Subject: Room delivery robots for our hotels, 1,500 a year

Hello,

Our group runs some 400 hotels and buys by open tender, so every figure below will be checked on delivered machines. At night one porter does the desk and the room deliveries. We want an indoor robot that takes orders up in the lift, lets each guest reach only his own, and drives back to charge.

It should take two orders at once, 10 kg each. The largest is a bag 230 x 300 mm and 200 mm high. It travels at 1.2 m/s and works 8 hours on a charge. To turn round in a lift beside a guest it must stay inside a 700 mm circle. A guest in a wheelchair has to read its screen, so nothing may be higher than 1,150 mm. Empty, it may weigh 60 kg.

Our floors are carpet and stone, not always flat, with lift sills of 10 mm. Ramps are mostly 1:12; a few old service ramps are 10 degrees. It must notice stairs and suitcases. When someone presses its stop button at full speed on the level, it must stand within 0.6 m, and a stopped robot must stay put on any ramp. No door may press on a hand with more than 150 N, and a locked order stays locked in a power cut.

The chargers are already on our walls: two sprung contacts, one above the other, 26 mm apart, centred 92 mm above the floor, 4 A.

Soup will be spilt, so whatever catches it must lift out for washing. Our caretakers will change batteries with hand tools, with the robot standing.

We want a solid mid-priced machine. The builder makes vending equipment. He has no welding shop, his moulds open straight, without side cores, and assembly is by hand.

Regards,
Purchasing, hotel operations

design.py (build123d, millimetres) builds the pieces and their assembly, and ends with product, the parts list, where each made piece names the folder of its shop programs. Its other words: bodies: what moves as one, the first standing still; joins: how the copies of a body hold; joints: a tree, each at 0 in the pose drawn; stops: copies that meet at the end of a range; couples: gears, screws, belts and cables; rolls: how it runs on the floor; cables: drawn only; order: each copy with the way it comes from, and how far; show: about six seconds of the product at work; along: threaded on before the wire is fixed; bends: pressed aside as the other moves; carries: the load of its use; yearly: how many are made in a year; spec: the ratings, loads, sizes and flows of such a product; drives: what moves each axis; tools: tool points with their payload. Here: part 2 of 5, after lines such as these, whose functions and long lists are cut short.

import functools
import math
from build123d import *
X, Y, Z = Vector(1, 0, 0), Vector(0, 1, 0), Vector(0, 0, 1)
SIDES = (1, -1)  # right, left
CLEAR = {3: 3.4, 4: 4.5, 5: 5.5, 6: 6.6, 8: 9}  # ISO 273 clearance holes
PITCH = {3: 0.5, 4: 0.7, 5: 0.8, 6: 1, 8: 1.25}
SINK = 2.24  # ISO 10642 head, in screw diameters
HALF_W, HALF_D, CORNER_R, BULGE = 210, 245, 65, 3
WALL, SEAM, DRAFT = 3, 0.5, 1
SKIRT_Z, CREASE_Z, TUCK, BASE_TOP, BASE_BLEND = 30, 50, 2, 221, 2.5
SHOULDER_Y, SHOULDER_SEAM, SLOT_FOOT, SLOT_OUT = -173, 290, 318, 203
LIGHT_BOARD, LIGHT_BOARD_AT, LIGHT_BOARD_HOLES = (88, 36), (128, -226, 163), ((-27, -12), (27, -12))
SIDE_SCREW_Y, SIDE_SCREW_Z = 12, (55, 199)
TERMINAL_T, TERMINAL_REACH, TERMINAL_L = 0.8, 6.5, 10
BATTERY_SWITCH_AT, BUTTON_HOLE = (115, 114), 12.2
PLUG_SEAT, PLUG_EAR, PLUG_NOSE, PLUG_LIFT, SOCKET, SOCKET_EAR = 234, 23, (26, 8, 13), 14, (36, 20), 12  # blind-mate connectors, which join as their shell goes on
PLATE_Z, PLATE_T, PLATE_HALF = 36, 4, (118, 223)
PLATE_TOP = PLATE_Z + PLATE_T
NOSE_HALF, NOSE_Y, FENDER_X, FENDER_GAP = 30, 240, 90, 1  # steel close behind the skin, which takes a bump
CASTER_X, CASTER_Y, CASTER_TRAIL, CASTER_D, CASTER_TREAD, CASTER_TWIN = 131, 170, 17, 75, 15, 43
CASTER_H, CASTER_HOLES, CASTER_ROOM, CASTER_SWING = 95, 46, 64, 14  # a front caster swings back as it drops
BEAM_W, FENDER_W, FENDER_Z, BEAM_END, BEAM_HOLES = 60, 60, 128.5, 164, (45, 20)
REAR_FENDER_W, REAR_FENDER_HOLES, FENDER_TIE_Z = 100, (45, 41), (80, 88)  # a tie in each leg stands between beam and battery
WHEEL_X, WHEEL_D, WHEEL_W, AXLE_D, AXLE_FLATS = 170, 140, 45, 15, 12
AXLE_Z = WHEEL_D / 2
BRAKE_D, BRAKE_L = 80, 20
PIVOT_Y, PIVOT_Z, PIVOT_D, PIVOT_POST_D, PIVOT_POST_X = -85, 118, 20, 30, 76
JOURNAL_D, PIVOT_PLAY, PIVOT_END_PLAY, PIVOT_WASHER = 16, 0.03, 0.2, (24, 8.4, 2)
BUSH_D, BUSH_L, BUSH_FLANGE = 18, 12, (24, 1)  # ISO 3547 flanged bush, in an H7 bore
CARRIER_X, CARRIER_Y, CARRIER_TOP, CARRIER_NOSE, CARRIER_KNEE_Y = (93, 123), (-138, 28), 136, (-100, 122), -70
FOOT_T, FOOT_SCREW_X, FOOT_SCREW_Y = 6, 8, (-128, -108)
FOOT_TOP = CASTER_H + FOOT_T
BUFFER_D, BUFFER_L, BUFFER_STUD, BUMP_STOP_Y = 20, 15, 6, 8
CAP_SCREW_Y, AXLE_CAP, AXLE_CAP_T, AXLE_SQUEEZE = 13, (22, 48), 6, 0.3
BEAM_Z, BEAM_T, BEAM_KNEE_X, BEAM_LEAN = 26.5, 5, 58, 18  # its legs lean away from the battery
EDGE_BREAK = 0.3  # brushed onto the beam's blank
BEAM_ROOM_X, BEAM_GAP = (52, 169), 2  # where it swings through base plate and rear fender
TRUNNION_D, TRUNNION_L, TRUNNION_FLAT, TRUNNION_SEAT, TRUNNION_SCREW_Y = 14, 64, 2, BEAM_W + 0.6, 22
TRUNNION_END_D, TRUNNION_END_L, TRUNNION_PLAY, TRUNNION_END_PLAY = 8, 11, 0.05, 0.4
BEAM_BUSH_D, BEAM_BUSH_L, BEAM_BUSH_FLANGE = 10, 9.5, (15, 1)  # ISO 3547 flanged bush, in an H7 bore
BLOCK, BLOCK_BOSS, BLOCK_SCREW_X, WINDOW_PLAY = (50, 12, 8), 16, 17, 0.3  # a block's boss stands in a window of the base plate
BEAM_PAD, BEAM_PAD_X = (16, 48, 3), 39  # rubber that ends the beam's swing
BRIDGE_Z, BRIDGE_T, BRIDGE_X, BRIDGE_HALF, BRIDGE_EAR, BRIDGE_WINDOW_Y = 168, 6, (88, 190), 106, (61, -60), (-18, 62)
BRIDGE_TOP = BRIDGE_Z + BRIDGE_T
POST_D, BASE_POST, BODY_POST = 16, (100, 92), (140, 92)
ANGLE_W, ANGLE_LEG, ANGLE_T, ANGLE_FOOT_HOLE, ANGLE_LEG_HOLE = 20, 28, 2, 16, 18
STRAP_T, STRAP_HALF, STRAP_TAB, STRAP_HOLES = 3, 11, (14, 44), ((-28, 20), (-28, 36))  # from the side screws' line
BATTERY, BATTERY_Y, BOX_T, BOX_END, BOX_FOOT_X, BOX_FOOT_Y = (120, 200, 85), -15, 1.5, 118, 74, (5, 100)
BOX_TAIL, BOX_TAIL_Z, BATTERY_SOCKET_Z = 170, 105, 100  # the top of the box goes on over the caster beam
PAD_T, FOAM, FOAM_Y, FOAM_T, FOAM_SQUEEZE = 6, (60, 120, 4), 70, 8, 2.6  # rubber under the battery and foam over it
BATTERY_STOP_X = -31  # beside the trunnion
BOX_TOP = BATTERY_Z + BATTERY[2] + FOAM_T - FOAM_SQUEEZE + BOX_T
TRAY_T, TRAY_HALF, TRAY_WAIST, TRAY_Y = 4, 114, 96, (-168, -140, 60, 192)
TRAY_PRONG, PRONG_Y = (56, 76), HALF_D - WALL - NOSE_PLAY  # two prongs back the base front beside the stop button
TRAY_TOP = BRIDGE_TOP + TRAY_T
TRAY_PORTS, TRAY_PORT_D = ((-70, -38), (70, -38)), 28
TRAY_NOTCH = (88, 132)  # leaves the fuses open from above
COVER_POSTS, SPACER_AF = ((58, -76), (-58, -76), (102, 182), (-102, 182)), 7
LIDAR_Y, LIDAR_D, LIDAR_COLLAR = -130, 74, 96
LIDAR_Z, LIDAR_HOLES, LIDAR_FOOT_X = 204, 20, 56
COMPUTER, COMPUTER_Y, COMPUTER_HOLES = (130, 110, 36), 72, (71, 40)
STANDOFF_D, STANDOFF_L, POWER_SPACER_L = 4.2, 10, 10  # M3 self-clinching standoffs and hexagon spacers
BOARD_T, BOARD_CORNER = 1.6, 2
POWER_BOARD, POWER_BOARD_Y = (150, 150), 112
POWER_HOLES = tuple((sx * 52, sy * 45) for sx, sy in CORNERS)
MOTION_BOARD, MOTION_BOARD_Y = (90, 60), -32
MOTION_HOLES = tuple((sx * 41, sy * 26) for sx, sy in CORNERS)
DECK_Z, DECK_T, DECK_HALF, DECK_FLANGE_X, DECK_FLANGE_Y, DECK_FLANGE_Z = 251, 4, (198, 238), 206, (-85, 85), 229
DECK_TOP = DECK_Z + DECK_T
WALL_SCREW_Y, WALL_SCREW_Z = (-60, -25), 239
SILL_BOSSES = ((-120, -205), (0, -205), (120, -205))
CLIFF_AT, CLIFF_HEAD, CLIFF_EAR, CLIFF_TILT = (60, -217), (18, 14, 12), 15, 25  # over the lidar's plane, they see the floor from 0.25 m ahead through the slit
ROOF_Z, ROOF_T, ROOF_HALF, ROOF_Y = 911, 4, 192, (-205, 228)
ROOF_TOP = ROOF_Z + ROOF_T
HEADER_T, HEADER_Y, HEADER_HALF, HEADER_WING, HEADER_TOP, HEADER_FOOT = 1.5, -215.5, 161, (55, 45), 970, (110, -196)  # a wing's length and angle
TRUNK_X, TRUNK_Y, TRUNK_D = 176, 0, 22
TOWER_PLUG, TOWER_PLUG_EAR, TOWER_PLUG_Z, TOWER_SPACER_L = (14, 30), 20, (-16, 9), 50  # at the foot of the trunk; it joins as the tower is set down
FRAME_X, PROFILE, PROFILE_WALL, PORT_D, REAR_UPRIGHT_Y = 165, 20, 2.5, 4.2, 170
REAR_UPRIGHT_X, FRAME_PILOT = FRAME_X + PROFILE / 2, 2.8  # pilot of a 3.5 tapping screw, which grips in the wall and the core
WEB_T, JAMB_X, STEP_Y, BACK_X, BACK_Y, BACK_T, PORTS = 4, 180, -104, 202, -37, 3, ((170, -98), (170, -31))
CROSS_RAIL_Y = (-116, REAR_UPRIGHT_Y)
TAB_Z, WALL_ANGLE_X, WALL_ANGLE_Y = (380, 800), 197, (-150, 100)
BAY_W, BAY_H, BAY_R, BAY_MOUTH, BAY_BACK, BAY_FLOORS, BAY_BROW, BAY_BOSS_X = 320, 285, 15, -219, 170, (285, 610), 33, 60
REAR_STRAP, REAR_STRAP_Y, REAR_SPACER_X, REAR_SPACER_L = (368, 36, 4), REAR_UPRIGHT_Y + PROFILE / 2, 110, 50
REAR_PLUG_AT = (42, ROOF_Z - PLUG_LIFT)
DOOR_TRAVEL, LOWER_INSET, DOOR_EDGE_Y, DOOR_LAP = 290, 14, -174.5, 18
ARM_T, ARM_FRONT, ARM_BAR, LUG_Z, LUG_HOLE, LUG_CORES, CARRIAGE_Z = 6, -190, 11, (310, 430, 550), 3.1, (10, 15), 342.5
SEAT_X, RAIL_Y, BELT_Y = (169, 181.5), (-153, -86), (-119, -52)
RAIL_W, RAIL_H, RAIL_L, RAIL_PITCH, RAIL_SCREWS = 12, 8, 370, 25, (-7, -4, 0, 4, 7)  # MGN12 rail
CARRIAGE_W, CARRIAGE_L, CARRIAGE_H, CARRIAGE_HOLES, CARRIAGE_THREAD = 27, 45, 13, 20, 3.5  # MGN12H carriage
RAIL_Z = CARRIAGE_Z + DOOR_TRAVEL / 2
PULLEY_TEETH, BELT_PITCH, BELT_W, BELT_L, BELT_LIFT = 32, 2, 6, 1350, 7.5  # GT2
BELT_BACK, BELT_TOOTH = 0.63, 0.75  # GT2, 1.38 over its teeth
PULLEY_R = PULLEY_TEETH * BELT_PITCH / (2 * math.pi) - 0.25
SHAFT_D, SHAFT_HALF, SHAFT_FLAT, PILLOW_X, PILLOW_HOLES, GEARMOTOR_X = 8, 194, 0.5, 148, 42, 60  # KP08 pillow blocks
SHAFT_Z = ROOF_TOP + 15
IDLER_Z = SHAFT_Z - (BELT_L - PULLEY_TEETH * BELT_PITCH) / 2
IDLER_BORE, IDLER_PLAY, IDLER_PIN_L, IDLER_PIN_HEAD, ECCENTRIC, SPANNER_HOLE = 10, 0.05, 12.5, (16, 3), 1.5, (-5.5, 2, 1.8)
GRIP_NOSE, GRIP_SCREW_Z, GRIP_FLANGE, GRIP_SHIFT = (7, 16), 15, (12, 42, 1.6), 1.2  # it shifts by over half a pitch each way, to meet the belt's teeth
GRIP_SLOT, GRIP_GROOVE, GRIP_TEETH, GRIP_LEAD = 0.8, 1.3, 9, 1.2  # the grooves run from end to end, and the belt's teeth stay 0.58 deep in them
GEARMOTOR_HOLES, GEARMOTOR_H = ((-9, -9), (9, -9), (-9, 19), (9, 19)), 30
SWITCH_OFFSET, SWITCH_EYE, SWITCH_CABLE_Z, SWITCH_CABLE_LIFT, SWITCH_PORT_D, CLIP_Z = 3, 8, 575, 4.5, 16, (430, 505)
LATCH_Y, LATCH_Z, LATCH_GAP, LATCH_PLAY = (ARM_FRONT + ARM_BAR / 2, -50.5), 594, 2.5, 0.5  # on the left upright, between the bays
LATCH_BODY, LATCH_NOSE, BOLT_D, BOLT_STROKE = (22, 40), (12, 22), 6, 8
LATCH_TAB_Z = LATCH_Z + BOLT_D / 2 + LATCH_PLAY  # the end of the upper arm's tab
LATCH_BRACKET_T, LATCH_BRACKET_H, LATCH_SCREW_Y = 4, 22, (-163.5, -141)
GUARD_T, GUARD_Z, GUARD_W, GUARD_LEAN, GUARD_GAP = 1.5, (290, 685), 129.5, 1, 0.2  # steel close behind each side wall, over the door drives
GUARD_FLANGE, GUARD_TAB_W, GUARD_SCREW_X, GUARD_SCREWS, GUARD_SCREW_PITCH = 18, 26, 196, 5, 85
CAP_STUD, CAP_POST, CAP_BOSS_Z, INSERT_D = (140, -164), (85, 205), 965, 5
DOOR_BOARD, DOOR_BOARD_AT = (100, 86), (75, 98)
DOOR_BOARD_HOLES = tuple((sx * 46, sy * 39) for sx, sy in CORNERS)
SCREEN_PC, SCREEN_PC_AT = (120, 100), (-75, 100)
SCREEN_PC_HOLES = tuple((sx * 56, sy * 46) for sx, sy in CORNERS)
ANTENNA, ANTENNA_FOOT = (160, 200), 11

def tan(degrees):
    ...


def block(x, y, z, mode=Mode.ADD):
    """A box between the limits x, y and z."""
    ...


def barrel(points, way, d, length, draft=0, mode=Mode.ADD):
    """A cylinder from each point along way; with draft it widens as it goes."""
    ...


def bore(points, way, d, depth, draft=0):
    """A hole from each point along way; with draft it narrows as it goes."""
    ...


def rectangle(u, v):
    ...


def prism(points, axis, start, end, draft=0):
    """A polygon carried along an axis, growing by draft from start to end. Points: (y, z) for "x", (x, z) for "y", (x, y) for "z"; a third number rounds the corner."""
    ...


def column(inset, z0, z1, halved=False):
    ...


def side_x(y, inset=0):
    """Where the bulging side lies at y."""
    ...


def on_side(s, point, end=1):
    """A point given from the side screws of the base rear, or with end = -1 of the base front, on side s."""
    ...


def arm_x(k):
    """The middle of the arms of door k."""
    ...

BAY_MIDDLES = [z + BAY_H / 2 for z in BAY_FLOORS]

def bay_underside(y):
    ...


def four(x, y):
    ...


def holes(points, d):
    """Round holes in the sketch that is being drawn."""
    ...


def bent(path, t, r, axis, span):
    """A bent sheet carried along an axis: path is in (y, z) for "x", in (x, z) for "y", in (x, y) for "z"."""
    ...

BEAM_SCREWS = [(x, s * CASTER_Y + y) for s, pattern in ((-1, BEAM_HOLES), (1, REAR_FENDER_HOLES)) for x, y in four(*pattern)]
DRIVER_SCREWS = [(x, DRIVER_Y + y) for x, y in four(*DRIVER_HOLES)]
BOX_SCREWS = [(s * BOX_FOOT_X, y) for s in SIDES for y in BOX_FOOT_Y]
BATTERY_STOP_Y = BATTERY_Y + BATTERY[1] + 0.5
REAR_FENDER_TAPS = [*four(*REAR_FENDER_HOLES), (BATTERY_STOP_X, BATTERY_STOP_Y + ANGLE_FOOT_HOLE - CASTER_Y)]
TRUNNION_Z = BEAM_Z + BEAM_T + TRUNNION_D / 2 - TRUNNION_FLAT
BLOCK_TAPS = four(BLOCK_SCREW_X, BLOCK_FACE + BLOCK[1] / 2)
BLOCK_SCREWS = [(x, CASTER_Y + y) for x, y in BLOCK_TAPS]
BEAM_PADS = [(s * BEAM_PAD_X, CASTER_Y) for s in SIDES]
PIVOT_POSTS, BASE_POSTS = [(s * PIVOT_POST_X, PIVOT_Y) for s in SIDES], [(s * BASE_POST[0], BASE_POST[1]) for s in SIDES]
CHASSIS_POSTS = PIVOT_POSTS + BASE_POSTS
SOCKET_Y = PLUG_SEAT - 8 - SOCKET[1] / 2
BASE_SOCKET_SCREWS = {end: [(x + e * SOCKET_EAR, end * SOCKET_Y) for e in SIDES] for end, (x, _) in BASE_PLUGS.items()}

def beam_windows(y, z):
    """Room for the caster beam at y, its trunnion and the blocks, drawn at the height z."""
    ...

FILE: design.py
def make_base_plate():
    tongue, ear = CASTER_X - CASTER_ROOM, CASTER_Y - CASTER_ROOM
    with BuildPart() as part:
        with BuildSketch(Plane.XY.offset(PLATE_Z)) as outline:
            Rectangle(2 * PLATE_HALF[0], 2 * PLATE_HALF[1])
            with Locations(*((x, y + CASTER_SWING * (y < 0)) for x, y in four(tongue + 100, ear + 100))):
                RectangleRounded(200, 200, CASTER_ROOM, mode=Mode.SUBTRACT)
            fillet([v for v in outline.vertices() if abs(v.X) > PLATE_HALF[0] - 1 or abs(v.Y) > PLATE_HALF[1] - 1], 6)
            RectangleRounded(2 * NOSE_HALF, 2 * NOSE_Y, 3)
            holes(BEAM_SCREWS, CLEAR[4])
            holes(CHASSIS_POSTS, CLEAR[8])
            holes(BASE_SOCKET_SCREWS[-1], CLEAR[3])
            holes(DRIVER_SCREWS + BOX_SCREWS, 4)
            holes([(BATTERY_STOP_X, BATTERY_STOP_Y + ANGLE_FOOT_HOLE)], 6)  # room for the tip of the battery stop's screw
            holes(BLOCK_SCREWS, CLEAR[5])
            with Locations(*BEAM_PADS):
                RectangleRounded(BEAM_PAD[0] + 2 * WINDOW_PLAY, BEAM_PAD[1] + 2 * WINDOW_PLAY, BEAM_PAD[2], mode=Mode.SUBTRACT)
        extrude(amount=PLATE_T)
        extrude(beam_windows(CASTER_Y, PLATE_Z), amount=PLATE_T, mode=Mode.SUBTRACT)
        fillet([e for e in part.edges(Select.LAST).filter_by(Axis.Z) if abs(e.center().X) > tongue - 1], BEAM_GAP)
    return part.part


def gull_wing(width, z):
    """Its valley is screwed to the base plate; each wing lies at z over a caster, and goes on as a fender behind the corner of the skin."""
    leg, t = CASTER_X - CASTER_ROOM, PLATE_T
    half = [(leg - t, PLATE_TOP + t), (leg - t, z + t), (BEAM_END, z + t)]
    with BuildPart() as part:
        bent([*((-x, h) for x, h in half[::-1]), *half], t, t, "y", (-width / 2, width / 2))
        for s in SIDES:
            reach = prism([(s * FENDER_X, -width / 2), (s * HALF_W, -width / 2), (s * HALF_W, HALF_D), (s * FENDER_X, HALF_D)], "z", z, z + t)
            add(reach & Pos(0, -CASTER_Y) * column(WALL + FENDER_GAP, z, z + t, True))
        fillet([e for e in part.edges().filter_by(Axis.Z) if abs(abs(e.center().X) - FENDER_X) < 0.1 or (abs(e.center().X) > BEAM_END + 1 and e.center().Y < 1 - width / 2)], 6)
    return part.part


FENDER_SOCKET_HOLES = [(x, y - CASTER_Y) for x, y in BASE_SOCKET_SCREWS[1]]


def make_rear_fender():
    """Stands round the caster beam, and backs the pads that end its swing."""
    with BuildPart() as part:
        add(gull_wing(REAR_FENDER_W, CASTER_H))
        for low, high in ((PLATE_TOP, FENDER_TIE_Z[0]), (FENDER_TIE_Z[1], CASTER_H + PLATE_T)):
            extrude(beam_windows(0, low), amount=high - low, mode=Mode.SUBTRACT)
        bore([(x, y, CASTER_H) for x, y in FENDER_SOCKET_HOLES], Z, CLEAR[3], PLATE_T)
        bore([(x, y, PLATE_TOP) for x, y in REAR_FENDER_TAPS], Z, 4, PLATE_T)
        bore([(x, y, PLATE_TOP) for x, y in BLOCK_TAPS], Z, 5, PLATE_T)
    return part.part


def make_caster_beam(brushed=True):
    """Stands on the rear casters; its valley passes under the base plate and carries the trunnion."""
    low, high = BEAM_Z + BEAM_T, CASTER_H + BEAM_T
    half = [(BEAM_KNEE_X, low), (BEAM_KNEE_X + (high - low) * tan(BEAM_LEAN), high), (BEAM_END, high)]
    with BuildPart() as part:
        bent([*((-x, z) for x, z in half[::-1]), *half], BEAM_T, 2 * BEAM_T, "y", (-BEAM_W / 2, BEAM_W / 2))
        fillet(part.edges().filter_by(Axis.Z), 6)
        if brushed:
            rim = part.edges().filter_by(lambda e: abs(e.center().Y) > 1 or abs(e.center().X) > BEAM_END - 1)
            chamfer(rim.filter_by(Axis.Z, reverse=True), EDGE_BREAK)
        bore([(s * CASTER_X + x, y, CASTER_H) for s in SIDES for x, y in four(CASTER_HOLES / 2, CASTER_HOLES / 2)], Z, CLEAR[5], BEAM_T)
        bore([(0, e * TRUNNION_SCREW_Y, BEAM_Z) for e in SIDES], Z, CLEAR[5], BEAM_T)
    return part.part


def make_front_fender():
    """Carries the buffers that end the rise of the front casters."""
    with BuildPart() as part:
        add(gull_wing(FENDER_W, FENDER_Z))
        bore([(s * CASTER_X, 0, FENDER_Z) for s in SIDES], Z, 5, PLATE_T)
        bore([(x, y, PLATE_TOP) for x, y in four(*BEAM_HOLES)], Z, 4, PLATE_T)
    return part.part


CARRIER_WEB, CARRIER_T = sum(CARRIER_X) / 2, CARRIER_X[1] - CARRIER_X[0]
AXLE_CAP_Z = AXLE_Z - AXLE_FLATS / 2 - AXLE_CAP_T
CARRIER_SEAT = AXLE_Z - AXLE_FLATS / 2 + AXLE_SQUEEZE  # the cap squeezes the axle before it seats
AXLE_SLOT, LEAD_IN = AXLE_D + 0.1, 0.5
END_THREAD = {5: (14, 18), 8: (19, 24)}  # depth of thread and of the drilled hole
CAP_TAPS = [(CARRIER_WEB, e * CAP_SCREW_Y, CARRIER_SEAT) for e in SIDES]
FOOT_TAPS = [(CARRIER_WEB + e * FOOT_SCREW_X, y, FOOT_TOP) for y in FOOT_SCREW_Y for e in SIDES]


def carrier_outline():
    """The rocker seen from its side, in (y, z)."""
    front, rear = CARRIER_Y
    with BuildSketch() as outline:
        Polygon((rear, CARRIER_SEAT), (rear, CARRIER_TOP), (CARRIER_NOSE[0], CARRIER_TOP), (front, CARRIER_NOSE[1]), (front, FOOT_TOP), (CARRIER_KNEE_Y, FOOT_TOP),
                (-rear, CARRIER_SEAT), align=None)
        fillet([v for v in outline.vertices() if v.X in (CARRIER_KNEE_Y, CARRIER_NOSE[0])], 20)
        fillet([v for v in outline.vertices() if abs(v.X) == rear or v.X == front], 2)
    return outline.sketch


def make_wheel_carrier():
    """The rocker; the same piece serves both sides."""
    with BuildPart() as part:
        extrude(Plane.YZ.offset(CARRIER_X[0]) * carrier_outline(), amount=CARRIER_T)
        block(CARRIER_X, (-AXLE_SLOT / 2, AXLE_SLOT / 2), (0, AXLE_Z + AXLE_FLATS / 2), Mode.SUBTRACT)
        bore([(CARRIER_X[0], PIVOT_Y, PIVOT_Z)], X, BUSH_D, CARRIER_T)
        for x, way in zip(CARRIER_X, (X, -X)):
            bore([(x, PIVOT_Y, PIVOT_Z)], way, BUSH_D + 2 * LEAD_IN, 2 * LEAD_IN, 45)
        for d, depth in zip((5, 5 - PITCH[5]), END_THREAD[5]):
            bore(CAP_TAPS + FOOT_TAPS, Z, d, depth)
    return part.part


FOOT_HOLES = [*((x, y) for x, y, _ in FOOT_TAPS), *((CASTER_X + x, y - CASTER_Y) for x, y in four(CASTER_HOLES / 2, CASTER_HOLES / 2))]


def make_caster_foot():
    """Reaches from under the rocker's nose over a front caster."""
    half, heel = CASTER_HOLES / 2 + 7, FOOT_SCREW_Y[1] + 8
    with BuildPart() as part:
        with BuildSketch(Plane.XY.offset(CASTER_H)) as outline:
            Polygon((CARRIER_X[0], heel), (CARRIER_X[0], half - CASTER_Y), (CASTER_X - half, -half - CASTER_Y), (CASTER_X + half, -half - CASTER_Y),
                    (CASTER_X + half, half - CASTER_Y), (CARRIER_X[1], heel), align=None)
            fillet(outline.vertices(), 6)
            holes(FOOT_HOLES, CLEAR[5])
        extrude(amount=FOOT_T)
    return part.part


def make_axle_cap():
    with BuildPart() as part:
        with BuildSketch():
            RectangleRounded(*AXLE_CAP, 3)
            holes([(0, s * CAP_SCREW_Y) for s in SIDES], CLEAR[5])
        extrude(amount=AXLE_CAP_T)
    return part.part


END_CHAMFER = 0.5
PIVOT_SHOULDER = CARRIER_X[0] - BUSH_FLANGE[1]
JOURNAL = (JOURNAL_D - PIVOT_PLAY, CARRIER_T + 2 * BUSH_FLANGE[1] + PIVOT_END_PLAY)


def pillar(d, length, thread, spigot=(0, 0)):
    """A round bar with chamfered, tapped ends; a spigot (diameter, length) stands out beyond each shoulder."""
    (deep, drilled), (spigot_d, spigot_l) = END_THREAD[thread], spigot
    with BuildPart() as part:
        Cylinder(d / 2, length, align=(Align.CENTER, Align.CENTER, Align.MIN))
        if spigot_l:
            barrel([(0, 0, -spigot_l)], Z, spigot_d, length + 2 * spigot_l)
        chamfer([e for e in part.edges().filter_by(GeomType.CIRCLE) if e.radius > d / 2 - 0.1 or not 0 <= round(e.arc_center.Z) <= length], END_CHAMFER)
        for z, way in ((-spigot_l, Z), (length + spigot_l, -Z)):
            bore([(0, 0, z)], way, thread, deep)
            bore([(0, 0, z)], way, thread - PITCH[thread], drilled)
    return part.part


def make_pivot_shaft():
    """h9 bar, with a journal for a rocker at each end."""
    return pillar(PIVOT_D - PIVOT_PLAY, 2 * PIVOT_SHOULDER, 8, JOURNAL)


def make_pivot_post():
    """A front post of the chassis; the pivot shaft goes through it and is held by a set screw."""
    middle = (0, 0, PIVOT_Z - PLATE_TOP)
    with BuildPart() as part:
        add(pillar(PIVOT_POST_D, BRIDGE_Z - PLATE_TOP, 8))
        bore([Vector(middle) - X * PIVOT_POST_D], X, PIVOT_D, 2 * PIVOT_POST_D)
        bore([middle], -Y, 5, PIVOT_POST_D)
    return part.part


TRUNNION_JOURNAL = (TRUNNION_END_D - TRUNNION_PLAY, TRUNNION_END_L)


def make_beam_trunnion():
    """Lies along x with a journal at each end; the caster beam is screwed to its flat, between two collars."""
    (d, length), r, half = TRUNNION_JOURNAL, TRUNNION_D / 2, TRUNNION_L / 2
    with BuildPart() as part:
        barrel([(-half, 0, 0)], X, TRUNNION_D, TRUNNION_L)
        chamfer(part.edges().filter_by(GeomType.CIRCLE), END_CHAMFER)
        barrel([(-half - length, 0, 0)], X, d, TRUNNION_L + 2 * length)
        chamfer([e for e in part.edges().filter_by(GeomType.CIRCLE) if abs(e.arc_center.X) > half + 1], END_CHAMFER)
        block((-TRUNNION_SEAT / 2, TRUNNION_SEAT / 2), (-r, r), (-r, TRUNNION_FLAT - r), Mode.SUBTRACT)
        bore([(e * TRUNNION_SCREW_Y, 0, -r) for e in SIDES], Z, 5, TRUNNION_D)
    return part.part


BLOCK_SEAT = PLATE_Z - TRUNNION_Z


def make_trunnion_block():
    """The base plate rests on its two shoulders. Its bore runs along y, and the bush goes in at y = 0."""
    (w, t, h), boss = BLOCK, BLOCK_BOSS / 2
    with BuildPart() as part:
        block((-w / 2, w / 2), (0, t), (BLOCK_SEAT - h, BLOCK_SEAT))
        block((-boss, boss), (0, t), (BLOCK_SEAT, boss))
        chamfer(part.faces().sort_by(Axis.Z)[-1].edges(), LEAD_IN)
        bore([(0, 0, 0)], Y, BEAM_BUSH_D, t)
        bore([(0, 0, 0)], Y, BEAM_BUSH_D + 2 * LEAD_IN, 2 * LEAD_IN, 45)
        bore([(s * BLOCK_SCREW_X, t / 2, BLOCK_SEAT) for s in SIDES], -Z, CLEAR[5], h)
    return part.part


def make_beam_pad():
    with BuildPart() as part:
        with BuildSketch():
            RectangleRounded(*BEAM_PAD)
        extrude(amount=PAD_T)
    return part.part


def make_base_post():
    return pillar(POST_D, BRIDGE_Z - PLATE_TOP, 8)


def make_body_post():
    return pillar(POST_D, DECK_Z - BRIDGE_TOP, 8)


def ring(outside, inside, length):
    with BuildPart() as part:
        with BuildSketch():
            Circle(outside / 2)
            Circle(inside / 2, mode=Mode.SUBTRACT)
        extrude(amount=length)
    return part.part


def strap_screws(s):
    return [on_side(s, (x, y, BRIDGE_TOP + STRAP_T), end) for end in SIDES for x, y in STRAP_HOLES]


TOWER_EARS = [(TRUNK_X, TRUNK_Y + e * TOWER_PLUG_EAR) for e in SIDES]
BRIDGE_TAPS = [*((p.X, p.Y) for p in strap_screws(1)), *TOWER_EARS]


def make_bridge():
    (inner, outer), (ear_x, ear_y), (near, far) = BRIDGE_X, BRIDGE_EAR, BRIDGE_WINDOW_Y
    with BuildPart() as part:
        with BuildSketch(Plane.XY.offset(BRIDGE_Z)) as outline:
            Polygon((ear_x, -BRIDGE_HALF), (outer, -BRIDGE_HALF), (outer, BRIDGE_HALF), (inner, BRIDGE_HALF), (inner, ear_y), (ear_x, ear_y), align=None)
            fillet(outline.vertices(), 10)
            with Locations((BODY_POST[0], (near + far) / 2)):
                RectangleRounded(48, far - near, 12, mode=Mode.SUBTRACT)
            holes([PIVOT_POSTS[0], BASE_POST, *((BODY_POST[0], e * BODY_POST[1]) for e in SIDES)], CLEAR[8])
            holes(BRIDGE_TAPS, 4)
            holes([(CARRIER_WEB, BUMP_STOP_Y)], 5)
        extrude(amount=BRIDGE_T)
    return part.part


def make_right_strap():
    """Hangs from a bridge behind the side of a base shell and takes its two screws; x = 0 is the skin. It serves at the rear right and the front left."""
    face, top = -WALL, BRIDGE_TOP + STRAP_T
    root = top - 2 * STRAP_T
    with BuildPart() as part:
        with BuildSketch(Plane.YZ.offset(face)) as outline:
            Polygon((-STRAP_HALF, CREASE_Z - 0.5), (STRAP_HALF, CREASE_Z - 0.5), (STRAP_HALF, root - 50), (STRAP_TAB[1], root - 22), (STRAP_TAB[1], root - 3),
                    (STRAP_HALF, root - 3), (STRAP_HALF, SIDE_SCREW_Z[1] + 8), (-STRAP_HALF, SIDE_SCREW_Z[1] + 8), align=None)
            fillet([v for v in outline.vertices() if not root - 60 < v.Y < root], 3)
            holes([(0, z) for z in SIDE_SCREW_Z], 3)
        extrude(amount=-STRAP_T)
        bent([(face - 34, top), (face, top), (face, root - 3)], STRAP_T, STRAP_T, "y", STRAP_TAB)
        bore([(x, y, top) for x, y in STRAP_HOLES], -Z, CLEAR[4], STRAP_T)
    return part.part


def make_left_strap():
    with BuildPart() as part:
        add(mirror(make_right_strap(), Plane.YZ, mode=Mode.PRIVATE))
    return part.part


def make_shell_angle():
    with BuildPart() as part:
        bent([(ANGLE_LEG, 0), (0, 0), (0, ANGLE_LEG)], ANGLE_T, ANGLE_T, "x", (-ANGLE_W / 2, ANGLE_W / 2))
        bore([(0, ANGLE_FOOT_HOLE, 0)], Z, CLEAR[4], ANGLE_T)
        bore([(0, 0, ANGLE_LEG_HOLE)], Y, 4, ANGLE_T)
    return part.part


POWER_SPACERS = [(x, POWER_BOARD_Y + y) for x, y in POWER_HOLES]


def make_battery_box():
    """A tunnel over the battery with a stop at its front; the power board stands on it, screwed from inside."""
    side, t, front = BATTERY[0] / 2 + 0.5 + BOX_T, BOX_T, BATTERY_Y - 0.5 - BOX_T
    half = [(side, BOX_TOP), (side, PLATE_TOP + t), (BOX_FOOT_X + 10, PLATE_TOP + t)]
    with BuildPart() as part:
        bent([*((-x, z) for x, z in half[::-1]), *half], t, t, "y", (front + 5, BOX_TAIL))
        block((-HALF_W, HALF_W), (BOX_END, BOX_TAIL), (PLATE_Z, BOX_TAIL_Z), Mode.SUBTRACT)
        bent([(front, BOX_TOP - 30), (front, BOX_TOP), (front + 5, BOX_TOP)], t, t, "x", (-40, 40))
        bore([(x, y, PLATE_TOP) for x, y in BOX_SCREWS], Z, CLEAR[4], t)
        bore([(x, y, BOX_TOP) for x, y in POWER_SPACERS], -Z, CLEAR[3], t)
    return part.part


BATTERY_PAD = (BATTERY[0] - 8, CASTER_Y - REAR_FENDER_W / 2 - BATTERY_Y - 2, 4)


def make_battery_pad():
    with BuildPart() as part:
        with BuildSketch():
            RectangleRounded(*BATTERY_PAD)
        extrude(amount=PAD_T)
    return part.part


def make_battery_foam():
    with BuildPart() as part:
        with BuildSketch():
            RectangleRounded(*FOAM)
        extrude(amount=FOAM_T)
    return part.part


LIDAR_FOOT_SCREWS = [(x, LIDAR_Y + y) for x, y in four(LIDAR_FOOT_X, LIDAR_HOLES)]
COMPUTER_SCREWS = [(x, COMPUTER_Y + y) for x, y in four(*COMPUTER_HOLES)]
MOTION_STANDOFFS = [(x, MOTION_BOARD_Y + y) for x, y in MOTION_HOLES]
TRAY_TAPS = [*LIDAR_FOOT_SCREWS, *COMPUTER_SCREWS, *COVER_POSTS]


def make_electronics_tray():
    (throat, shoulder, hip, tail), (inner, outer) = TRAY_Y, TRAY_PRONG
    half = [(inner, throat), (inner, -PRONG_Y), (outer, -PRONG_Y), (outer, throat), (TRAY_WAIST, shoulder), (TRAY_WAIST, hip), (TRAY_HALF, hip + TRAY_HALF - TRAY_WAIST),
            (TRAY_HALF, tail), (TRAY_NOTCH[0], tail), TRAY_NOTCH]
    with BuildPart() as part:
        with BuildSketch(Plane.XY.offset(BRIDGE_TOP)) as outline:
            Polygon(*half, *((-x, y) for x, y in half[::-1]), align=None)
            fillet(outline.vertices(), 4)
            holes(CHASSIS_POSTS, CLEAR[8])
            holes(TRAY_TAPS, 4)
            holes(MOTION_STANDOFFS, STANDOFF_D)
            holes(TRAY_PORTS, TRAY_PORT_D)
        extrude(amount=TRAY_T)
    return part.part


LIDAR_BRACKET_T = 2


def make_lidar_bracket():
    t = LIDAR_BRACKET_T
    half = [(LIDAR_D / 2 + 3, LIDAR_Z), (LIDAR_D / 2 + 3, TRAY_TOP + t), (LIDAR_FOOT_X + 8, TRAY_TOP + t)]
    with BuildPart() as part:
        bent([*((-x, z) for x, z in half[::-1]), *half], t, t, "y", (LIDAR_Y - 30, LIDAR_Y + 30))
        bore([(x, y, TRAY_TOP) for x, y in LIDAR_FOOT_SCREWS], Z, CLEAR[4], t)
        bore([(x, LIDAR_Y + y, LIDAR_Z) for x, y in four(LIDAR_HOLES, LIDAR_HOLES)], -Z, CLEAR[3], t)
    return part.part


def board(size, fixings):
    with BuildPart() as part:
        with BuildSketch():
            RectangleRounded(*size, BOARD_CORNER)
            holes(fixings, 3.2)
        extrude(amount=BOARD_T)
    return part.part


def make_power_board():
    return board(POWER_BOARD, POWER_HOLES)


def make_motion_board():
    return board(MOTION_BOARD, MOTION_HOLES)


def make_door_board():
    return board(DOOR_BOARD, DOOR_BOARD_HOLES)


def make_light_board():
    return board(LIGHT_BOARD, LIGHT_BOARD_HOLES)


# ---------------------------------------------------------------- Body frame

UPRIGHT_ENDS = [(s * x, y) for x, y in (*PORTS, (REAR_UPRIGHT_X, REAR_UPRIGHT_Y)) for s in SIDES]
TRUNK_HOLES = [(s * TRUNK_X, TRUNK_Y) for s in SIDES]
CLIFFS = [(s * CLIFF_AT[0], CLIFF_AT[1]) for s in SIDES]
CLIFF_SCREWS = [(x + e * CLIFF_EAR, y) for x, y in CLIFFS for e in SIDES]

def make_body_deck():
    with BuildPart() as part:
        with BuildSketch(Plane.XY.offset(DECK_Z)):
            RectangleRounded(2 * DECK_HALF[0] - 2, 2 * DECK_HALF[1], 57)
            with Locations((0, 40)):
                RectangleRounded(150, 170, 25, mode=Mode.SUBTRACT)
            holes(four(*BODY_POST), CLEAR[8])
            holes(UPRIGHT_ENDS, CLEAR[5])
            holes(SILL_BOSSES, 4)
            with Locations(*CLIFFS):
                RectangleRounded(CLIFF_HEAD[0] + 1, CLIFF_HEAD[1] + 1, 1, mode=Mode.SUBTRACT)
            holes(CLIFF_SCREWS + TOWER_EARS, 3)
            with Locations(TRUNK_HOLES[0]):
                RectangleRounded(TOWER_PLUG[0] + 1, TOWER_PLUG[1] + 1, 1, mode=Mode.SUBTRACT)
        extrude(amount=DECK_T)
        for s in SIDES:
            path = [(s * (DECK_HALF[0] - 5), DECK_TOP), (s * DECK_FLANGE_X, DECK_TOP), (s * DECK_FLANGE_X, DECK_FLANGE_Z)]
            bent(path[::s], DECK_T, DECK_T, "y", DECK_FLANGE_Y)
            bore([(s * DECK_FLANGE_X, y, WALL_SCREW_Z) for y in WALL_SCREW_Y], -s * X, 4, DECK_T)
    return part.part


def gearmotor_place(k):
    """The lower door's motor lies forward of its shaft, the upper door's behind."""
    return Pos((-GEARMOTOR_X, GEARMOTOR_X)[k], BELT_Y[k], SHAFT_Z) * Rot(0, 0, (180, 0)[k])


GEARMOTOR_SCREWS = [tuple((gearmotor_place(k) * Pos(x, y)).position)[:2] for k in (0, 1) for x, y in GEARMOTOR_HOLES]
PILLOW_SCREWS = [(s * PILLOW_X, y + e * PILLOW_HOLES / 2) for y in BELT_Y for s in SIDES for e in SIDES]
WALL_ANGLE_SCREWS = [(s * (WALL_ANGLE_X - ANGLE_FOOT_HOLE), y) for s in SIDES for y in WALL_ANGLE_Y]
DOOR_STANDOFFS = [(DOOR_BOARD_AT[0] + x, DOOR_BOARD_AT[1] + y) for x, y in DOOR_BOARD_HOLES]
SCREEN_STANDOFFS = [(SCREEN_PC_AT[0] + x, SCREEN_PC_AT[1] + y) for x, y in SCREEN_PC_HOLES]
ANTENNAS = [(s * ANTENNA[0], ANTENNA[1]) for s in SIDES]
HEADER_SCREWS = [(s * HEADER_FOOT[0], HEADER_FOOT[1]) for s in SIDES]
REAR_SOCKET_SCREWS = [(REAR_PLUG_AT[0] + e * SOCKET_EAR, SOCKET_Y) for e in SIDES]
ROOF_PORTS = [*TRUNK_HOLES, (0, 205)]
SOCKET_HOLE = 10


def make_top_deck():
    with BuildPart() as part:
        with BuildSketch(Plane.XY.offset(ROOF_Z)) as outline:
            with Locations((0, sum(ROOF_Y) / 2)):
                Rectangle(2 * ROOF_HALF, ROOF_Y[1] - ROOF_Y[0])
            fillet(outline.vertices(), 40)
            for seat, y in zip(SEAT_X, BELT_Y):
                with Locations(*((s * (seat + 20), y) for s in SIDES)):
                    RectangleRounded(40, 28, 3, mode=Mode.SUBTRACT)  # the belts pass here
            holes(UPRIGHT_ENDS, CLEAR[5])
            holes(GEARMOTOR_SCREWS, 3)
            holes(PILLOW_SCREWS + WALL_ANGLE_SCREWS + HEADER_SCREWS, 4)
            holes(REAR_SOCKET_SCREWS, CLEAR[3])
            holes(DOOR_STANDOFFS + SCREEN_STANDOFFS, STANDOFF_D)
            holes(ROOF_PORTS, TRUNK_D)
            holes(ANTENNAS, CLEAR[6])
            holes([(s * CAP_STUD[0], CAP_STUD[1]) for s in SIDES], SOCKET_HOLE)
            holes([(s * CAP_POST[0], CAP_POST[1]) for s in SIDES], CLEAR[4])
        extrude(amount=ROOF_T)
    return part.part


def make_header():
    """Stands on the top deck from wall to wall, and shuts the door drives off from the open upper bay."""
    t, (wing, angle), (foot_x, foot_y) = HEADER_T, HEADER_WING, HEADER_FOOT
    tip = Vector(HEADER_HALF, HEADER_Y) + Vector(wing, 0).rotate(Axis.Z, angle)
    with BuildPart() as part:
        bent([(tip.X, tip.Y), (HEADER_HALF, HEADER_Y), (-HEADER_HALF, HEADER_Y), (-tip.X, tip.Y)], t, t, "z", (ROOF_TOP + 2 * t, HEADER_TOP))
        for s in SIDES:
            bent([(foot_y + 8, ROOF_TOP), (HEADER_Y, ROOF_TOP), (HEADER_Y, ROOF_TOP + 3 * t)], t, t, "x", (s * foot_x - 15, s * foot_x + 15))
        bore([(x, y, ROOF_TOP) for x, y in HEADER_SCREWS], Z, CLEAR[4], t)
    return part.part


def cross_rail_z(floor, y):
    """The middle of a cross rail whose front edge carries a bay's sloping floor."""
    return round(floor + bay_underside(y - PROFILE / 2 + 1) - PROFILE / 2 - 0.04, 1)


def frame_section():
    """A square tube whose screw port hangs on four diagonal webs."""
    inside = PROFILE - 2 * PROFILE_WALL
    with BuildSketch() as section:
        RectangleRounded(PROFILE, PROFILE, 1)
        with BuildSketch(mode=Mode.SUBTRACT) as voids:
            Rectangle(inside, inside)
            Circle(4, mode=Mode.SUBTRACT)
            for turn in (45, -45):
                Rectangle(2 * PROFILE, 1.8, rotation=turn, mode=Mode.SUBTRACT)
            fillet(voids.vertices(), 0.5)
        Circle(PORT_D / 2, mode=Mode.SUBTRACT)
    return section.sketch


PORT_THREAD = 14
CROSS_RAIL_L, UPRIGHT_L = 2 * FRAME_X, ROOF_Z - DECK_TOP
STRAP_SCREW_Z = [z + e * 10 for z in BAY_MIDDLES for e in SIDES]


def make_cross_rail():
    with BuildPart() as part:
        extrude(frame_section(), amount=CROSS_RAIL_L)
        bore([(0, 0, 0)], Z, 5, PORT_THREAD)
        bore([(0, 0, CROSS_RAIL_L)], -Z, 5, PORT_THREAD)
    return part.part


def make_rear_upright():
    with BuildPart() as part:
        extrude(Plane.XY.offset(DECK_TOP) * frame_section(), amount=UPRIGHT_L)
        bore([(0, 0, DECK_TOP)], Z, 5, PORT_THREAD)
        bore([(0, 0, ROOF_Z)], -Z, 5, PORT_THREAD)
        bore([(-PROFILE / 2, 0, cross_rail_z(z, REAR_UPRIGHT_Y)) for z in BAY_FLOORS], X, CLEAR[5], PROFILE)
        bore([(PROFILE / 2, 0, z) for z in TAB_Z], -X, FRAME_PILOT, PROFILE)
        bore([(0, PROFILE / 2, z) for z in STRAP_SCREW_Z], -Y, FRAME_PILOT, PROFILE)
    return part.part


def upright_section():
    """The front upright: a jamb, two stepped webs that seat the door rails, a back flange and two screw ports."""
    jamb, t = SHOULDER_Y + 1, 3
    with BuildSketch() as section:
        Polygon((FRAME_X, jamb), (JAMB_X, jamb), (JAMB_X, jamb + t), (SEAT_X[0], jamb + t), (SEAT_X[0], STEP_Y), (SEAT_X[1], STEP_Y), (SEAT_X[1], BACK_Y),
                (BACK_X, BACK_Y), (BACK_X, BACK_Y + BACK_T), (FRAME_X, BACK_Y + BACK_T), (FRAME_X, BACK_Y), (SEAT_X[1] - WEB_T, BACK_Y), (SEAT_X[1] - WEB_T, STEP_Y + t),
                (FRAME_X, STEP_Y + t), align=None)
        with Locations(*PORTS):
            RectangleRounded(10, 10, 2)
        fillet([v for v in section.vertices() if v.X > FRAME_X + 1 and all(abs(v.Y - y) > 6.5 for _, y in PORTS)], 0.8)
        holes(PORTS, PORT_D)
    return section.sketch


def switch_z(k, s):
    """The left upright carries the switches at the foot of the doors' travel, the right one those at its head; each eye lies 1 inside its arm's leading edge, which is the tab's end as the upper door opens."""
    edge = CARRIAGE_Z + DOOR_TRAVEL + CARRIAGE_L / 2 if s > 0 else (CARRIAGE_Z - CARRIAGE_L / 2, LATCH_TAB_Z - DOOR_TRAVEL)[k]
    return edge - s * (1 + SWITCH_EYE)


GUARD_MIDDLE = sum(GUARD_Z) / 2
GUARD_SCREW_Z = [GUARD_MIDDLE + (n - GUARD_SCREWS // 2) * GUARD_SCREW_PITCH for n in range(GUARD_SCREWS)]


def upright_holes(s):
    """Cross holes of a front upright: (seat, y, z, diameter, tapped)."""
    out = [(SEAT_X[0], CROSS_RAIL_Y[0], cross_rail_z(z, CROSS_RAIL_Y[0]), CLEAR[5], False) for z in BAY_FLOORS]
    for k, (seat, rail, belt) in enumerate(zip(SEAT_X, RAIL_Y, BELT_Y)):
        out += [(seat, rail, RAIL_Z + n * RAIL_PITCH, 3, True) for n in RAIL_SCREWS]
        out += [(seat, belt + ECCENTRIC, IDLER_Z, 4, True), (seat, belt + SWITCH_OFFSET, switch_z(k, s), 3, True), (seat, belt + SWITCH_OFFSET, SWITCH_CABLE_Z, SWITCH_PORT_D, False)]
    if s < 0:
        out += [(SEAT_X[1], LATCH_Y[1], LATCH_Z, BUTTON_HOLE, False), *((SEAT_X[0], y, LATCH_Z, 4, True) for y in LATCH_SCREW_Y)]
    return out


def front_upright(s):
    with BuildPart() as part:
        section = upright_section() if s > 0 else mirror(upright_section(), Plane.YZ, mode=Mode.PRIVATE)
        extrude(Plane.XY.offset(DECK_TOP) * section, amount=UPRIGHT_L, dir=Z)
        bore([(s * x, y, DECK_TOP) for x, y in PORTS], Z, 5, PORT_THREAD)
        bore([(s * x, y, ROOF_Z) for x, y in PORTS], -Z, 5, PORT_THREAD)
        for seat, y, z, d, _ in upright_holes(s):
            bore([(s * seat, y, z)], -s * X, d, WEB_T)
        bore([(s * GUARD_SCREW_X, BACK_Y, z) for z in GUARD_SCREW_Z], Y, 3, BACK_T)
    return part.part


def make_right_upright():
    return front_upright(1)


def make_left_upright():
    return front_upright(-1)


GUARD_PLACE = Pos(side_x(BACK_Y, WALL + GUARD_GAP), BACK_Y + BACK_T + GUARD_T, GUARD_MIDDLE) * Rot(0, 0, -GUARD_LEAN)  # its outer corner, on the right


def in_guard(point):
    return (GUARD_PLACE.inverse() * Pos(point)).position


def make_drive_guard():
    """Screwed by its flange to the back of a front upright, on whose web its two tabs bear; it keeps the side wall off the door drives. x = 0 is its outer face."""
    t, half, tab = GUARD_T, GUARD_Z[1] - GUARD_MIDDLE, (-GUARD_W, GUARD_TAB_W - GUARD_W)
    tip, back = Vector(-GUARD_FLANGE, 0).rotate(Axis.Z, GUARD_LEAN), Y.rotate(Axis.Z, GUARD_LEAN)
    web = [in_guard((SEAT_X[0] + 0.1, y, 0)) for y in (-HALF_D, 0)]
    with BuildPart() as part:
        bent([(tip.X, tip.Y), (0, 0), (0, -GUARD_W)], t, t, "z", (2 * t - half, half - 2 * t))
        for e in SIDES:
            bent([(FRAME_X - HALF_W, e * half), (0, e * half), (0, 0)][::e], t, t, "y", tab)
        add(prism([*((p.X, p.Y) for p in web), (-HALF_W, web[1].Y), (-HALF_W, web[0].Y)], "z", -half, half), mode=Mode.SUBTRACT)
        bore([in_guard((GUARD_SCREW_X, BACK_Y + BACK_T, z)) for z in GUARD_SCREW_Z], back, CLEAR[3], t)
    return part.part


def make_rear_strap():
    with BuildPart() as part:
        with BuildSketch():
            RectangleRounded(*REAR_STRAP[:2], 4)
            holes(four(REAR_UPRIGHT_X, STRAP_SCREW_Z[0] - BAY_MIDDLES[0]), CLEAR[4])
            holes([(s * BAY_BOSS_X, 0) for s in SIDES], CLEAR[4])
            holes([(s * REAR_SPACER_X, 0) for s in SIDES], 4)
        extrude(amount=REAR_STRAP[2])
    return part.part


# ---------------------------------------------------------------- Door drives

STRAND = PULLEY_R + BELT_BACK / 2  # from a pulley's axis to the middle of its belt's back


def carriage_z(k):
    """Where the carriages of door k stand while it is shut."""
    return CARRIAGE_Z + k * DOOR_TRAVEL


def door_arm(k):
    """A bar behind the door's lugs, and a plate that reaches back to the carriage, the belt and the switches. A latch's bolt stands over the lower bar, and under the upper plate's tab."""
    z, lift, back = carriage_z(k), k * DOOR_TRAVEL, ARM_FRONT + ARM_BAR
    low, high, tail, reach = z - CARRIAGE_L / 2, z + CARRIAGE_L / 2, BELT_Y[k] + 8, BOLT_D / 2 + LATCH_PLAY
    top, tab_y = (LATCH_Z - reach, LUG_Z[-1] + lift + 8)[k], 2 * LATCH_Y[k] - tail
    heel = ([(tail, low)], [(tab_y, low), (tab_y, LATCH_TAB_Z), (tail, LATCH_TAB_Z)])[k]
    with BuildPart() as part:
        with BuildSketch(Plane.YZ.offset(arm_x(k) - ARM_T / 2)) as outline:
            Polygon((ARM_FRONT, LUG_Z[0] + lift - 8), (back, LUG_Z[0] + lift - 8), (back, low), *heel, (tail, high), (back, high), (back, top), (ARM_FRONT, top), align=None)
            fillet(outline.vertices(), 2)
            holes([(RAIL_Y[k] + u, z + v) for u, v in four(CARRIAGE_HOLES / 2, CARRIAGE_HOLES / 2)], CLEAR[3])
            holes([(BELT_Y[k] - STRAND, z + e * GRIP_SCREW_Z) for e in SIDES], 3)
            with Locations((BELT_Y[k] - STRAND, z)):
                RectangleRounded(GRIP_NOSE[0] + 0.6, GRIP_NOSE[1] + 0.6 + 2 * GRIP_SHIFT, 1, mode=Mode.SUBTRACT)
        extrude(amount=ARM_T)
        bore([(arm_x(k), ARM_FRONT, z + lift) for z in LUG_Z], Y, LUG_HOLE, ARM_BAR)
    return part.part


def make_lower_arm():
    return door_arm(0)


def make_upper_arm():
    return door_arm(1)


def make_belt_grip():
    """Goes through a door arm and straddles the belt, whose teeth lie in its grooves. x is across the strand, y along it, z = 0 the arm's face."""
    reach, groove_x = ARM_T + CARRIAGE_H - BELT_LIFT + BELT_W / 2 + GRIP_LEAD, GRIP_SLOT / 2 + BELT_TOOTH - GRIP_GROOVE / 2
    grooves = [(groove_x, (n - GRIP_TEETH // 2) * BELT_PITCH, -reach) for n in range(GRIP_TEETH)]
    slot, deep = rectangle((-GRIP_SLOT / 2, GRIP_SLOT / 2), (-GRIP_NOSE[1], GRIP_NOSE[1])), GRIP_LEAD + BELT_W + 0.2
    with BuildPart() as part:
        with BuildSketch():
            RectangleRounded(*GRIP_FLANGE[:2], 3)
            with Locations(*((0, e * GRIP_SCREW_Z) for e in SIDES)):
                SlotCenterToCenter(2 * GRIP_SHIFT, CLEAR[3], rotation=90, mode=Mode.SUBTRACT)
        extrude(amount=GRIP_FLANGE[2])
        add(prism(rectangle((-GRIP_NOSE[0] / 2, GRIP_NOSE[0] / 2), (-GRIP_NOSE[1] / 2, GRIP_NOSE[1] / 2)), "z", 0, -reach, -0.6))
        add(prism(rectangle((-2, 2), (-6.2, 6.2)), "z", GRIP_FLANGE[2], deep + 2 - reach, -DRAFT), mode=Mode.SUBTRACT)
        add(prism(slot, "z", -reach, deep - reach), mode=Mode.SUBTRACT)
        bore(grooves, Z, GRIP_GROOVE, deep)
        add(prism(slot, "z", GRIP_LEAD - reach, -reach, 30), mode=Mode.SUBTRACT)  # the lead-in finds the strand,
        bore(grooves, Z, GRIP_GROOVE + 2 * GRIP_LEAD * tan(30), GRIP_LEAD, 30)  # and then its teeth
    return part.part


def make_latch_bracket():
    """Holds the lower door's latch in front of the left upright; it lies in (y, z) about the latch."""
    half = LATCH_BRACKET_H / 2
    with BuildPart() as part:
        with BuildSketch():
            with Locations((-half, 0)):
                RectangleRounded(LATCH_SCREW_Y[1] + 7 - LATCH_Y[0] + half, LATCH_BRACKET_H, 4, align=(Align.MIN, Align.CENTER))
            with Locations((RAIL_Y[0] - LATCH_Y[0], -half)):
                RectangleRounded(7, 14, 3, mode=Mode.SUBTRACT)  # room for the tip of a rail screw
            holes([(0, 0)], BUTTON_HOLE)
            holes([(y - LATCH_Y[0], 0) for y in LATCH_SCREW_Y], CLEAR[4])
        extrude(amount=LATCH_BRACKET_T)
    return part.part


def make_idler_pin():
    """An eccentric: turned about its screw, it tightens the belt."""
    d, (head, high) = IDLER_BORE - IDLER_PLAY, IDLER_PIN_HEAD
    with BuildPart() as part:
        with BuildSketch(Plane.XZ):
            Polygon((0, 0), (d / 2 - END_CHAMFER, 0), (d / 2, END_CHAMFER), (d / 2, IDLER_PIN_L), (head / 2, IDLER_PIN_L), (head / 2, IDLER_PIN_L + high), (0, IDLER_PIN_L + high), align=None)
        revolve(axis=Axis.Z)
        bore([(ECCENTRIC, 0, 0)], Z, CLEAR[4], IDLER_PIN_L + high)
        bore([(SPANNER_HOLE[0], 0, IDLER_PIN_L + high)], -Z, *SPANNER_HOLE[1:])
    return part.part


SHAFT_FLATS = ((-SHAFT_HALF, -132), (GEARMOTOR_X + 10, GEARMOTOR_X + 26), (132, SHAFT_HALF))


def make_cross_shaft():
    with BuildPart() as part:
        barrel([(-SHAFT_HALF, 0, 0)], X, SHAFT_D, 2 * SHAFT_HALF)
        chamfer(part.edges().filter_by(GeomType.CIRCLE), END_CHAMFER)
        for span in SHAFT_FLATS:
            block(span, (-SHAFT_D, SHAFT_D), (SHAFT_D / 2 - SHAFT_FLAT, SHAFT_D), Mode.SUBTRACT)
    return part.part


# ---------------------------------------------------------------- Bought parts


def turned(*profile, mode=Mode.ADD):
    """A body of revolution about z from its (radius, z) outline."""
    revolve(Face(Wire.make_polygon([(r, 0, z) for r, z in profile])), Axis.Z, mode=mode)


def hexagon(across, z0, z1, mode=Mode.ADD):
    corners = [(across / math.sqrt(3) * math.cos(k * math.pi / 3), across / math.sqrt(3) * math.sin(k * math.pi / 3), z0) for k in range(6)]
    extrude(Face(Wire.make_polygon(corners)), amount=z1 - z0, dir=Z, mode=mode)


@functools.cache
def screw(name):
    """A standard screw by its name; its head bears on z = 0 and its shank points down."""
    standard, size = name.split()
    d, length = map(float, size.lstrip("M").split("x"))
    r, tip = d / 2, min(0.12 * d, 0.6)
    shank = [(0, -length), (r - tip, -length), (r, tip - length)]
    with BuildPart() as part:
        if standard == "ISO7380":
            head, high = {3: 5.7, 4: 7.6, 5: 9.5, 8: 14}[d] / 2, 0.55 * d
            turned(*shank, (r, 0), (head, 0), (head, 0.15 * high), (0.9 * head, 0.4 * high), (0.42 * head, high), (0, high))
            hexagon(0.6 * d, 0.4 * high, high, Mode.SUBTRACT)
        elif standard == "ISO4762":
            head = {3: 5.5, 4: 7}[d] / 2
            turned(*shank, (r, 0), (head, 0), (head, 0.9 * d), (head - 0.1 * d, d), (0, d))
            hexagon(0.8 * d, 0.5 * d, d, Mode.SUBTRACT)
        elif standard == "ISO10642":
            turned(*shank, (r, r - SINK * r), (SINK * r, 0), (0, 0))
            hexagon(0.6 * d, -0.4 * d, 0, Mode.SUBTRACT)
        elif standard == "ISO4026":
            turned(*shank, (r, 0), (0, 0))
            hexagon(0.5 * d, -0.5 * d, 0, Mode.SUBTRACT)
        else:
            head, high = 0.95 * d, 0.83 * d
            turned((0, -length), (0.1 * d, -length), (r, 0.8 * d - length), (r, 0), (head, 0), (head, 0.55 * high), (0.65 * head, high), (0, high))
            for u, v in ((0.45 * d, 0.1 * d), (0.1 * d, 0.45 * d)):
                block((-u, u), (-v, v), (0.5 * high, high), Mode.SUBTRACT)
    return part.part


NUTS = {3: (5.5, 2.4), 5: (8, 6.2), 6: (10, 5.2), 12: (14, 2.5)}  # across flats and height: ISO 4032 M3 and M6, ISO 7040 M5, panel nut M12 x 0.75


def nut(d, high=None):
    """A nut that stands on z = 0, or with high a female-female spacer."""
    across, high = NUTS[d][0], high or NUTS[d][1]
    with BuildPart() as part:
        hexagon(across, 0, high)
        bore([(0, 0, 0)], Z, d, high)
    return part.part


def make_ring_terminal():
    """Its ring lies on z = 0, and its barrel is bent up."""
    with BuildPart() as part:
        barrel([(0, 0, 0)], Z, 6.4, TERMINAL_T)
        block((0, TERMINAL_REACH), (-2, 2), (0, TERMINAL_T))
        barrel([(TERMINAL_REACH, 0, 0)], Z, 4.5, TERMINAL_L)
        bore([(0, 0, 0)], Z, 3.2, TERMINAL_T)
    return part.part


def make_insert():
    with BuildPart() as part:
        turned((2, 0), (INSERT_D / 2, 0), (INSERT_D / 2, -8), (2, -8))
    return part.part


def spacer(length):
    """An M4 male-female spacer that stands on z = 0 with its stud down."""
    with BuildPart() as part:
        hexagon(SPACER_AF, 0, length)
        barrel([(0, 0, 0)], -Z, 4, 6)
        bore([(0, 0, length)], -Z, 4, 10)
    return part.part


def make_caster_plate():
    with BuildPart() as part:
        with BuildSketch(Plane.XY.offset(CASTER_H - 5)):
            RectangleRounded(CASTER_HOLES + 14, CASTER_HOLES + 14, 7)
            holes(four(CASTER_HOLES / 2, CASTER_HOLES / 2), CLEAR[5])
        extrude(amount=5)
        barrel([(0, 0, CASTER_H - 5)], -Z, 46, 5)
        barrel([(0, 0, CASTER_H - 10)], -Z, 12, 14)  # kingpin
        barrel([(0, 0, CASTER_H - 24)], -Z, 16, 2)
    return part.part


def make_caster_fork():
    web, top = CASTER_TWIN - CASTER_TREAD - 1, CASTER_H - 10.05
    with BuildPart() as part:
        barrel([(0, 0, top)], -Z, 46, 5)
        with BuildSketch(Plane.YZ) as side:
            Polygon((-CASTER_TRAIL - 14, 25), (-CASTER_TRAIL + 12, 25), (16, 60), (16, top - 5), (-16, top - 5), (-CASTER_TRAIL - 14, 52), align=None)
            fillet([v for v in side.vertices() if v.Y < top - 10], 8)
            holes([(-CASTER_TRAIL, CASTER_D / 2)], 8.1)
        extrude(amount=web / 2, both=True)
        bore([(0, 0, top)], -Z, 12.1, 14)
        bore([(0, 0, CASTER_H - 23.95)], -Z, 16.5, 2.5)
    return part.part


def make_caster_wheels():
    a, b, r = (CASTER_TWIN - CASTER_TREAD) / 2, (CASTER_TWIN + CASTER_TREAD) / 2, CASTER_D / 2
    half = [(4, a), (r - 1.5, a), (r, a + 1.5), (r, b - 1.5), (r - 1.5, b), (r - 7, b), (r - 9, b - 3), (10, b - 3), (8, b), (0, b)]
    with BuildPart() as part:
        turned(*((q, -z) for q, z in half[::-1]), *half)
    return part.part


def flanged_bush(journal, seat, length, flange, t):
    """Its flange lies on z = 0, and its barrel points down."""
    r, outside = journal / 2 + 0.01, seat / 2 + 0.015
    with BuildPart() as part:
        turned((r, t - length), (outside, t - length), (outside, 0), (flange / 2, 0), (flange / 2, t), (r, t))
    return part.part


def make_pivot_bush():
    return flanged_bush(JOURNAL_D, BUSH_D, BUSH_L, *BUSH_FLANGE)


def make_beam_bush():
    return flanged_bush(TRUNNION_END_D, BEAM_BUSH_D, BEAM_BUSH_L, *BEAM_BUSH_FLANGE)


def make_rocker_buffer():
    """Stands on z = 0 with its stud down."""
    with BuildPart() as part:
        turned((0, -BUFFER_STUD), (2.5, -BUFFER_STUD), (2.5, 0), (BUFFER_D / 2, 0), (BUFFER_D / 2, BUFFER_L), (0, BUFFER_L))
    return part.part


# The hub motor lies along z, with its axle toward -z.
HUB_R, STATOR_R, STACK, HUB_SLOTS, HUB_POLES, HUB_BEARINGS = 58, 50, (-7, 11), 18, 20, (-24, 11)
AXLE_END, AXLE_SHOULDER = CARRIER_X[0] - 2 - WHEEL_X, CARRIER_X[1] - WHEEL_X


def make_hub_axle():
    with BuildPart() as part:
        turned((4, AXLE_END), (AXLE_D / 2, AXLE_END), (AXLE_D / 2, HUB_BEARINGS[0] + 9), (10, HUB_BEARINGS[0] + 9), (10, HUB_BEARINGS[1]),
               (AXLE_D / 2, HUB_BEARINGS[1]), (AXLE_D / 2, HUB_BEARINGS[1] + 9), (0, HUB_BEARINGS[1] + 9), (0, -8), (4, -8))
        for e in SIDES:
            block((-AXLE_D, AXLE_D), (e * AXLE_FLATS / 2, e * AXLE_D), (AXLE_END, AXLE_SHOULDER), Mode.SUBTRACT)
    return part.part


def make_hub_stator():
    """The wound stack, with the board of the Hall sensors and the encoder on its inner face."""
    with BuildPart() as part:
        turned((10, STACK[0]), (30, STACK[0]), (30, STACK[1]), (24, STACK[1]), (24, 3), (10, 3))
        turned((10, STACK[0]), (27, STACK[0]), (27, STACK[0] - 5), (10, STACK[0] - 5))
        with PolarLocations(38.5, HUB_SLOTS):
            with Locations((0, 0, sum(STACK) / 2)):
                Box(18, 9, STACK[1] - STACK[0] + 8)
        with PolarLocations(STATOR_R - 2, HUB_SLOTS):
            with Locations((0, 0, sum(STACK) / 2)):
                Box(3, 14, STACK[1] - STACK[0])
    return part.part


def make_hub_rotor():
    """The cup with its ring of magnets."""
    end, seat = WHEEL_W / 2, HUB_BEARINGS[1]
    with BuildPart() as part:
        turned((HUB_R - 4, -18), (HUB_R, -18), (HUB_R, end - 1), (HUB_R - 6, end - 1), (HUB_R - 8, end - 3), (24, end - 3), (20, end), (0, end), (0, end - 1.5),
               (13, end - 1.5), (13, seat + 9), (16, seat + 9), (16, seat), (20, seat), (20, end - 6), (HUB_R - 4, end - 6))
        with PolarLocations(STATOR_R + 2.5, HUB_POLES):
            with Locations((0, 0, sum(STACK) / 2)):
                Box(4, 14, STACK[1] - STACK[0])
    return part.part


def make_hub_cover():
    seat = HUB_BEARINGS[0]
    with BuildPart() as part:
        turned((13, seat - 1), (20, seat - 1), (24, -21), (HUB_R, -21), (HUB_R, -18), (HUB_R - 4, -18), (HUB_R - 4, -15), (HUB_R - 7, -15), (HUB_R - 7, -18),
               (20, -18), (20, seat + 9), (16, seat + 9), (16, seat), (13, seat))
        with PolarLocations(HUB_R - 4, 6):
            with Locations((0, 0, -21.7)):
                Cylinder(3, 1.4)  # its screws
    return part.part


BRAKE_FACE = HUB_BEARINGS[0] - 2


def make_hub_brake():
    """Magnet, armature and cage, keyed on the axle: springs clamp the disc unless the coil is fed."""
    r, face = BRAKE_D / 2, BRAKE_FACE
    with BuildPart() as part:
        turned((AXLE_D / 2, face - BRAKE_L), (r - 1, face - BRAKE_L), (r, face - BRAKE_L + 1), (r, face), (19, face), (19, face - 2), (r - 4, face - 2), (r - 4, face - 5),
               (AXLE_D / 2, face - 5))
    return part.part


def make_brake_disc():
    """Drawn released; its splined hub turns with the motor's cover."""
    r, face = BRAKE_D / 2 - 5, BRAKE_FACE
    with BuildPart() as part:
        turned((13, face - 4.9), (r, face - 4.9), (r, face - 2.1), (18, face - 2.1), (18, face + 1), (13, face + 1))
    return part.part
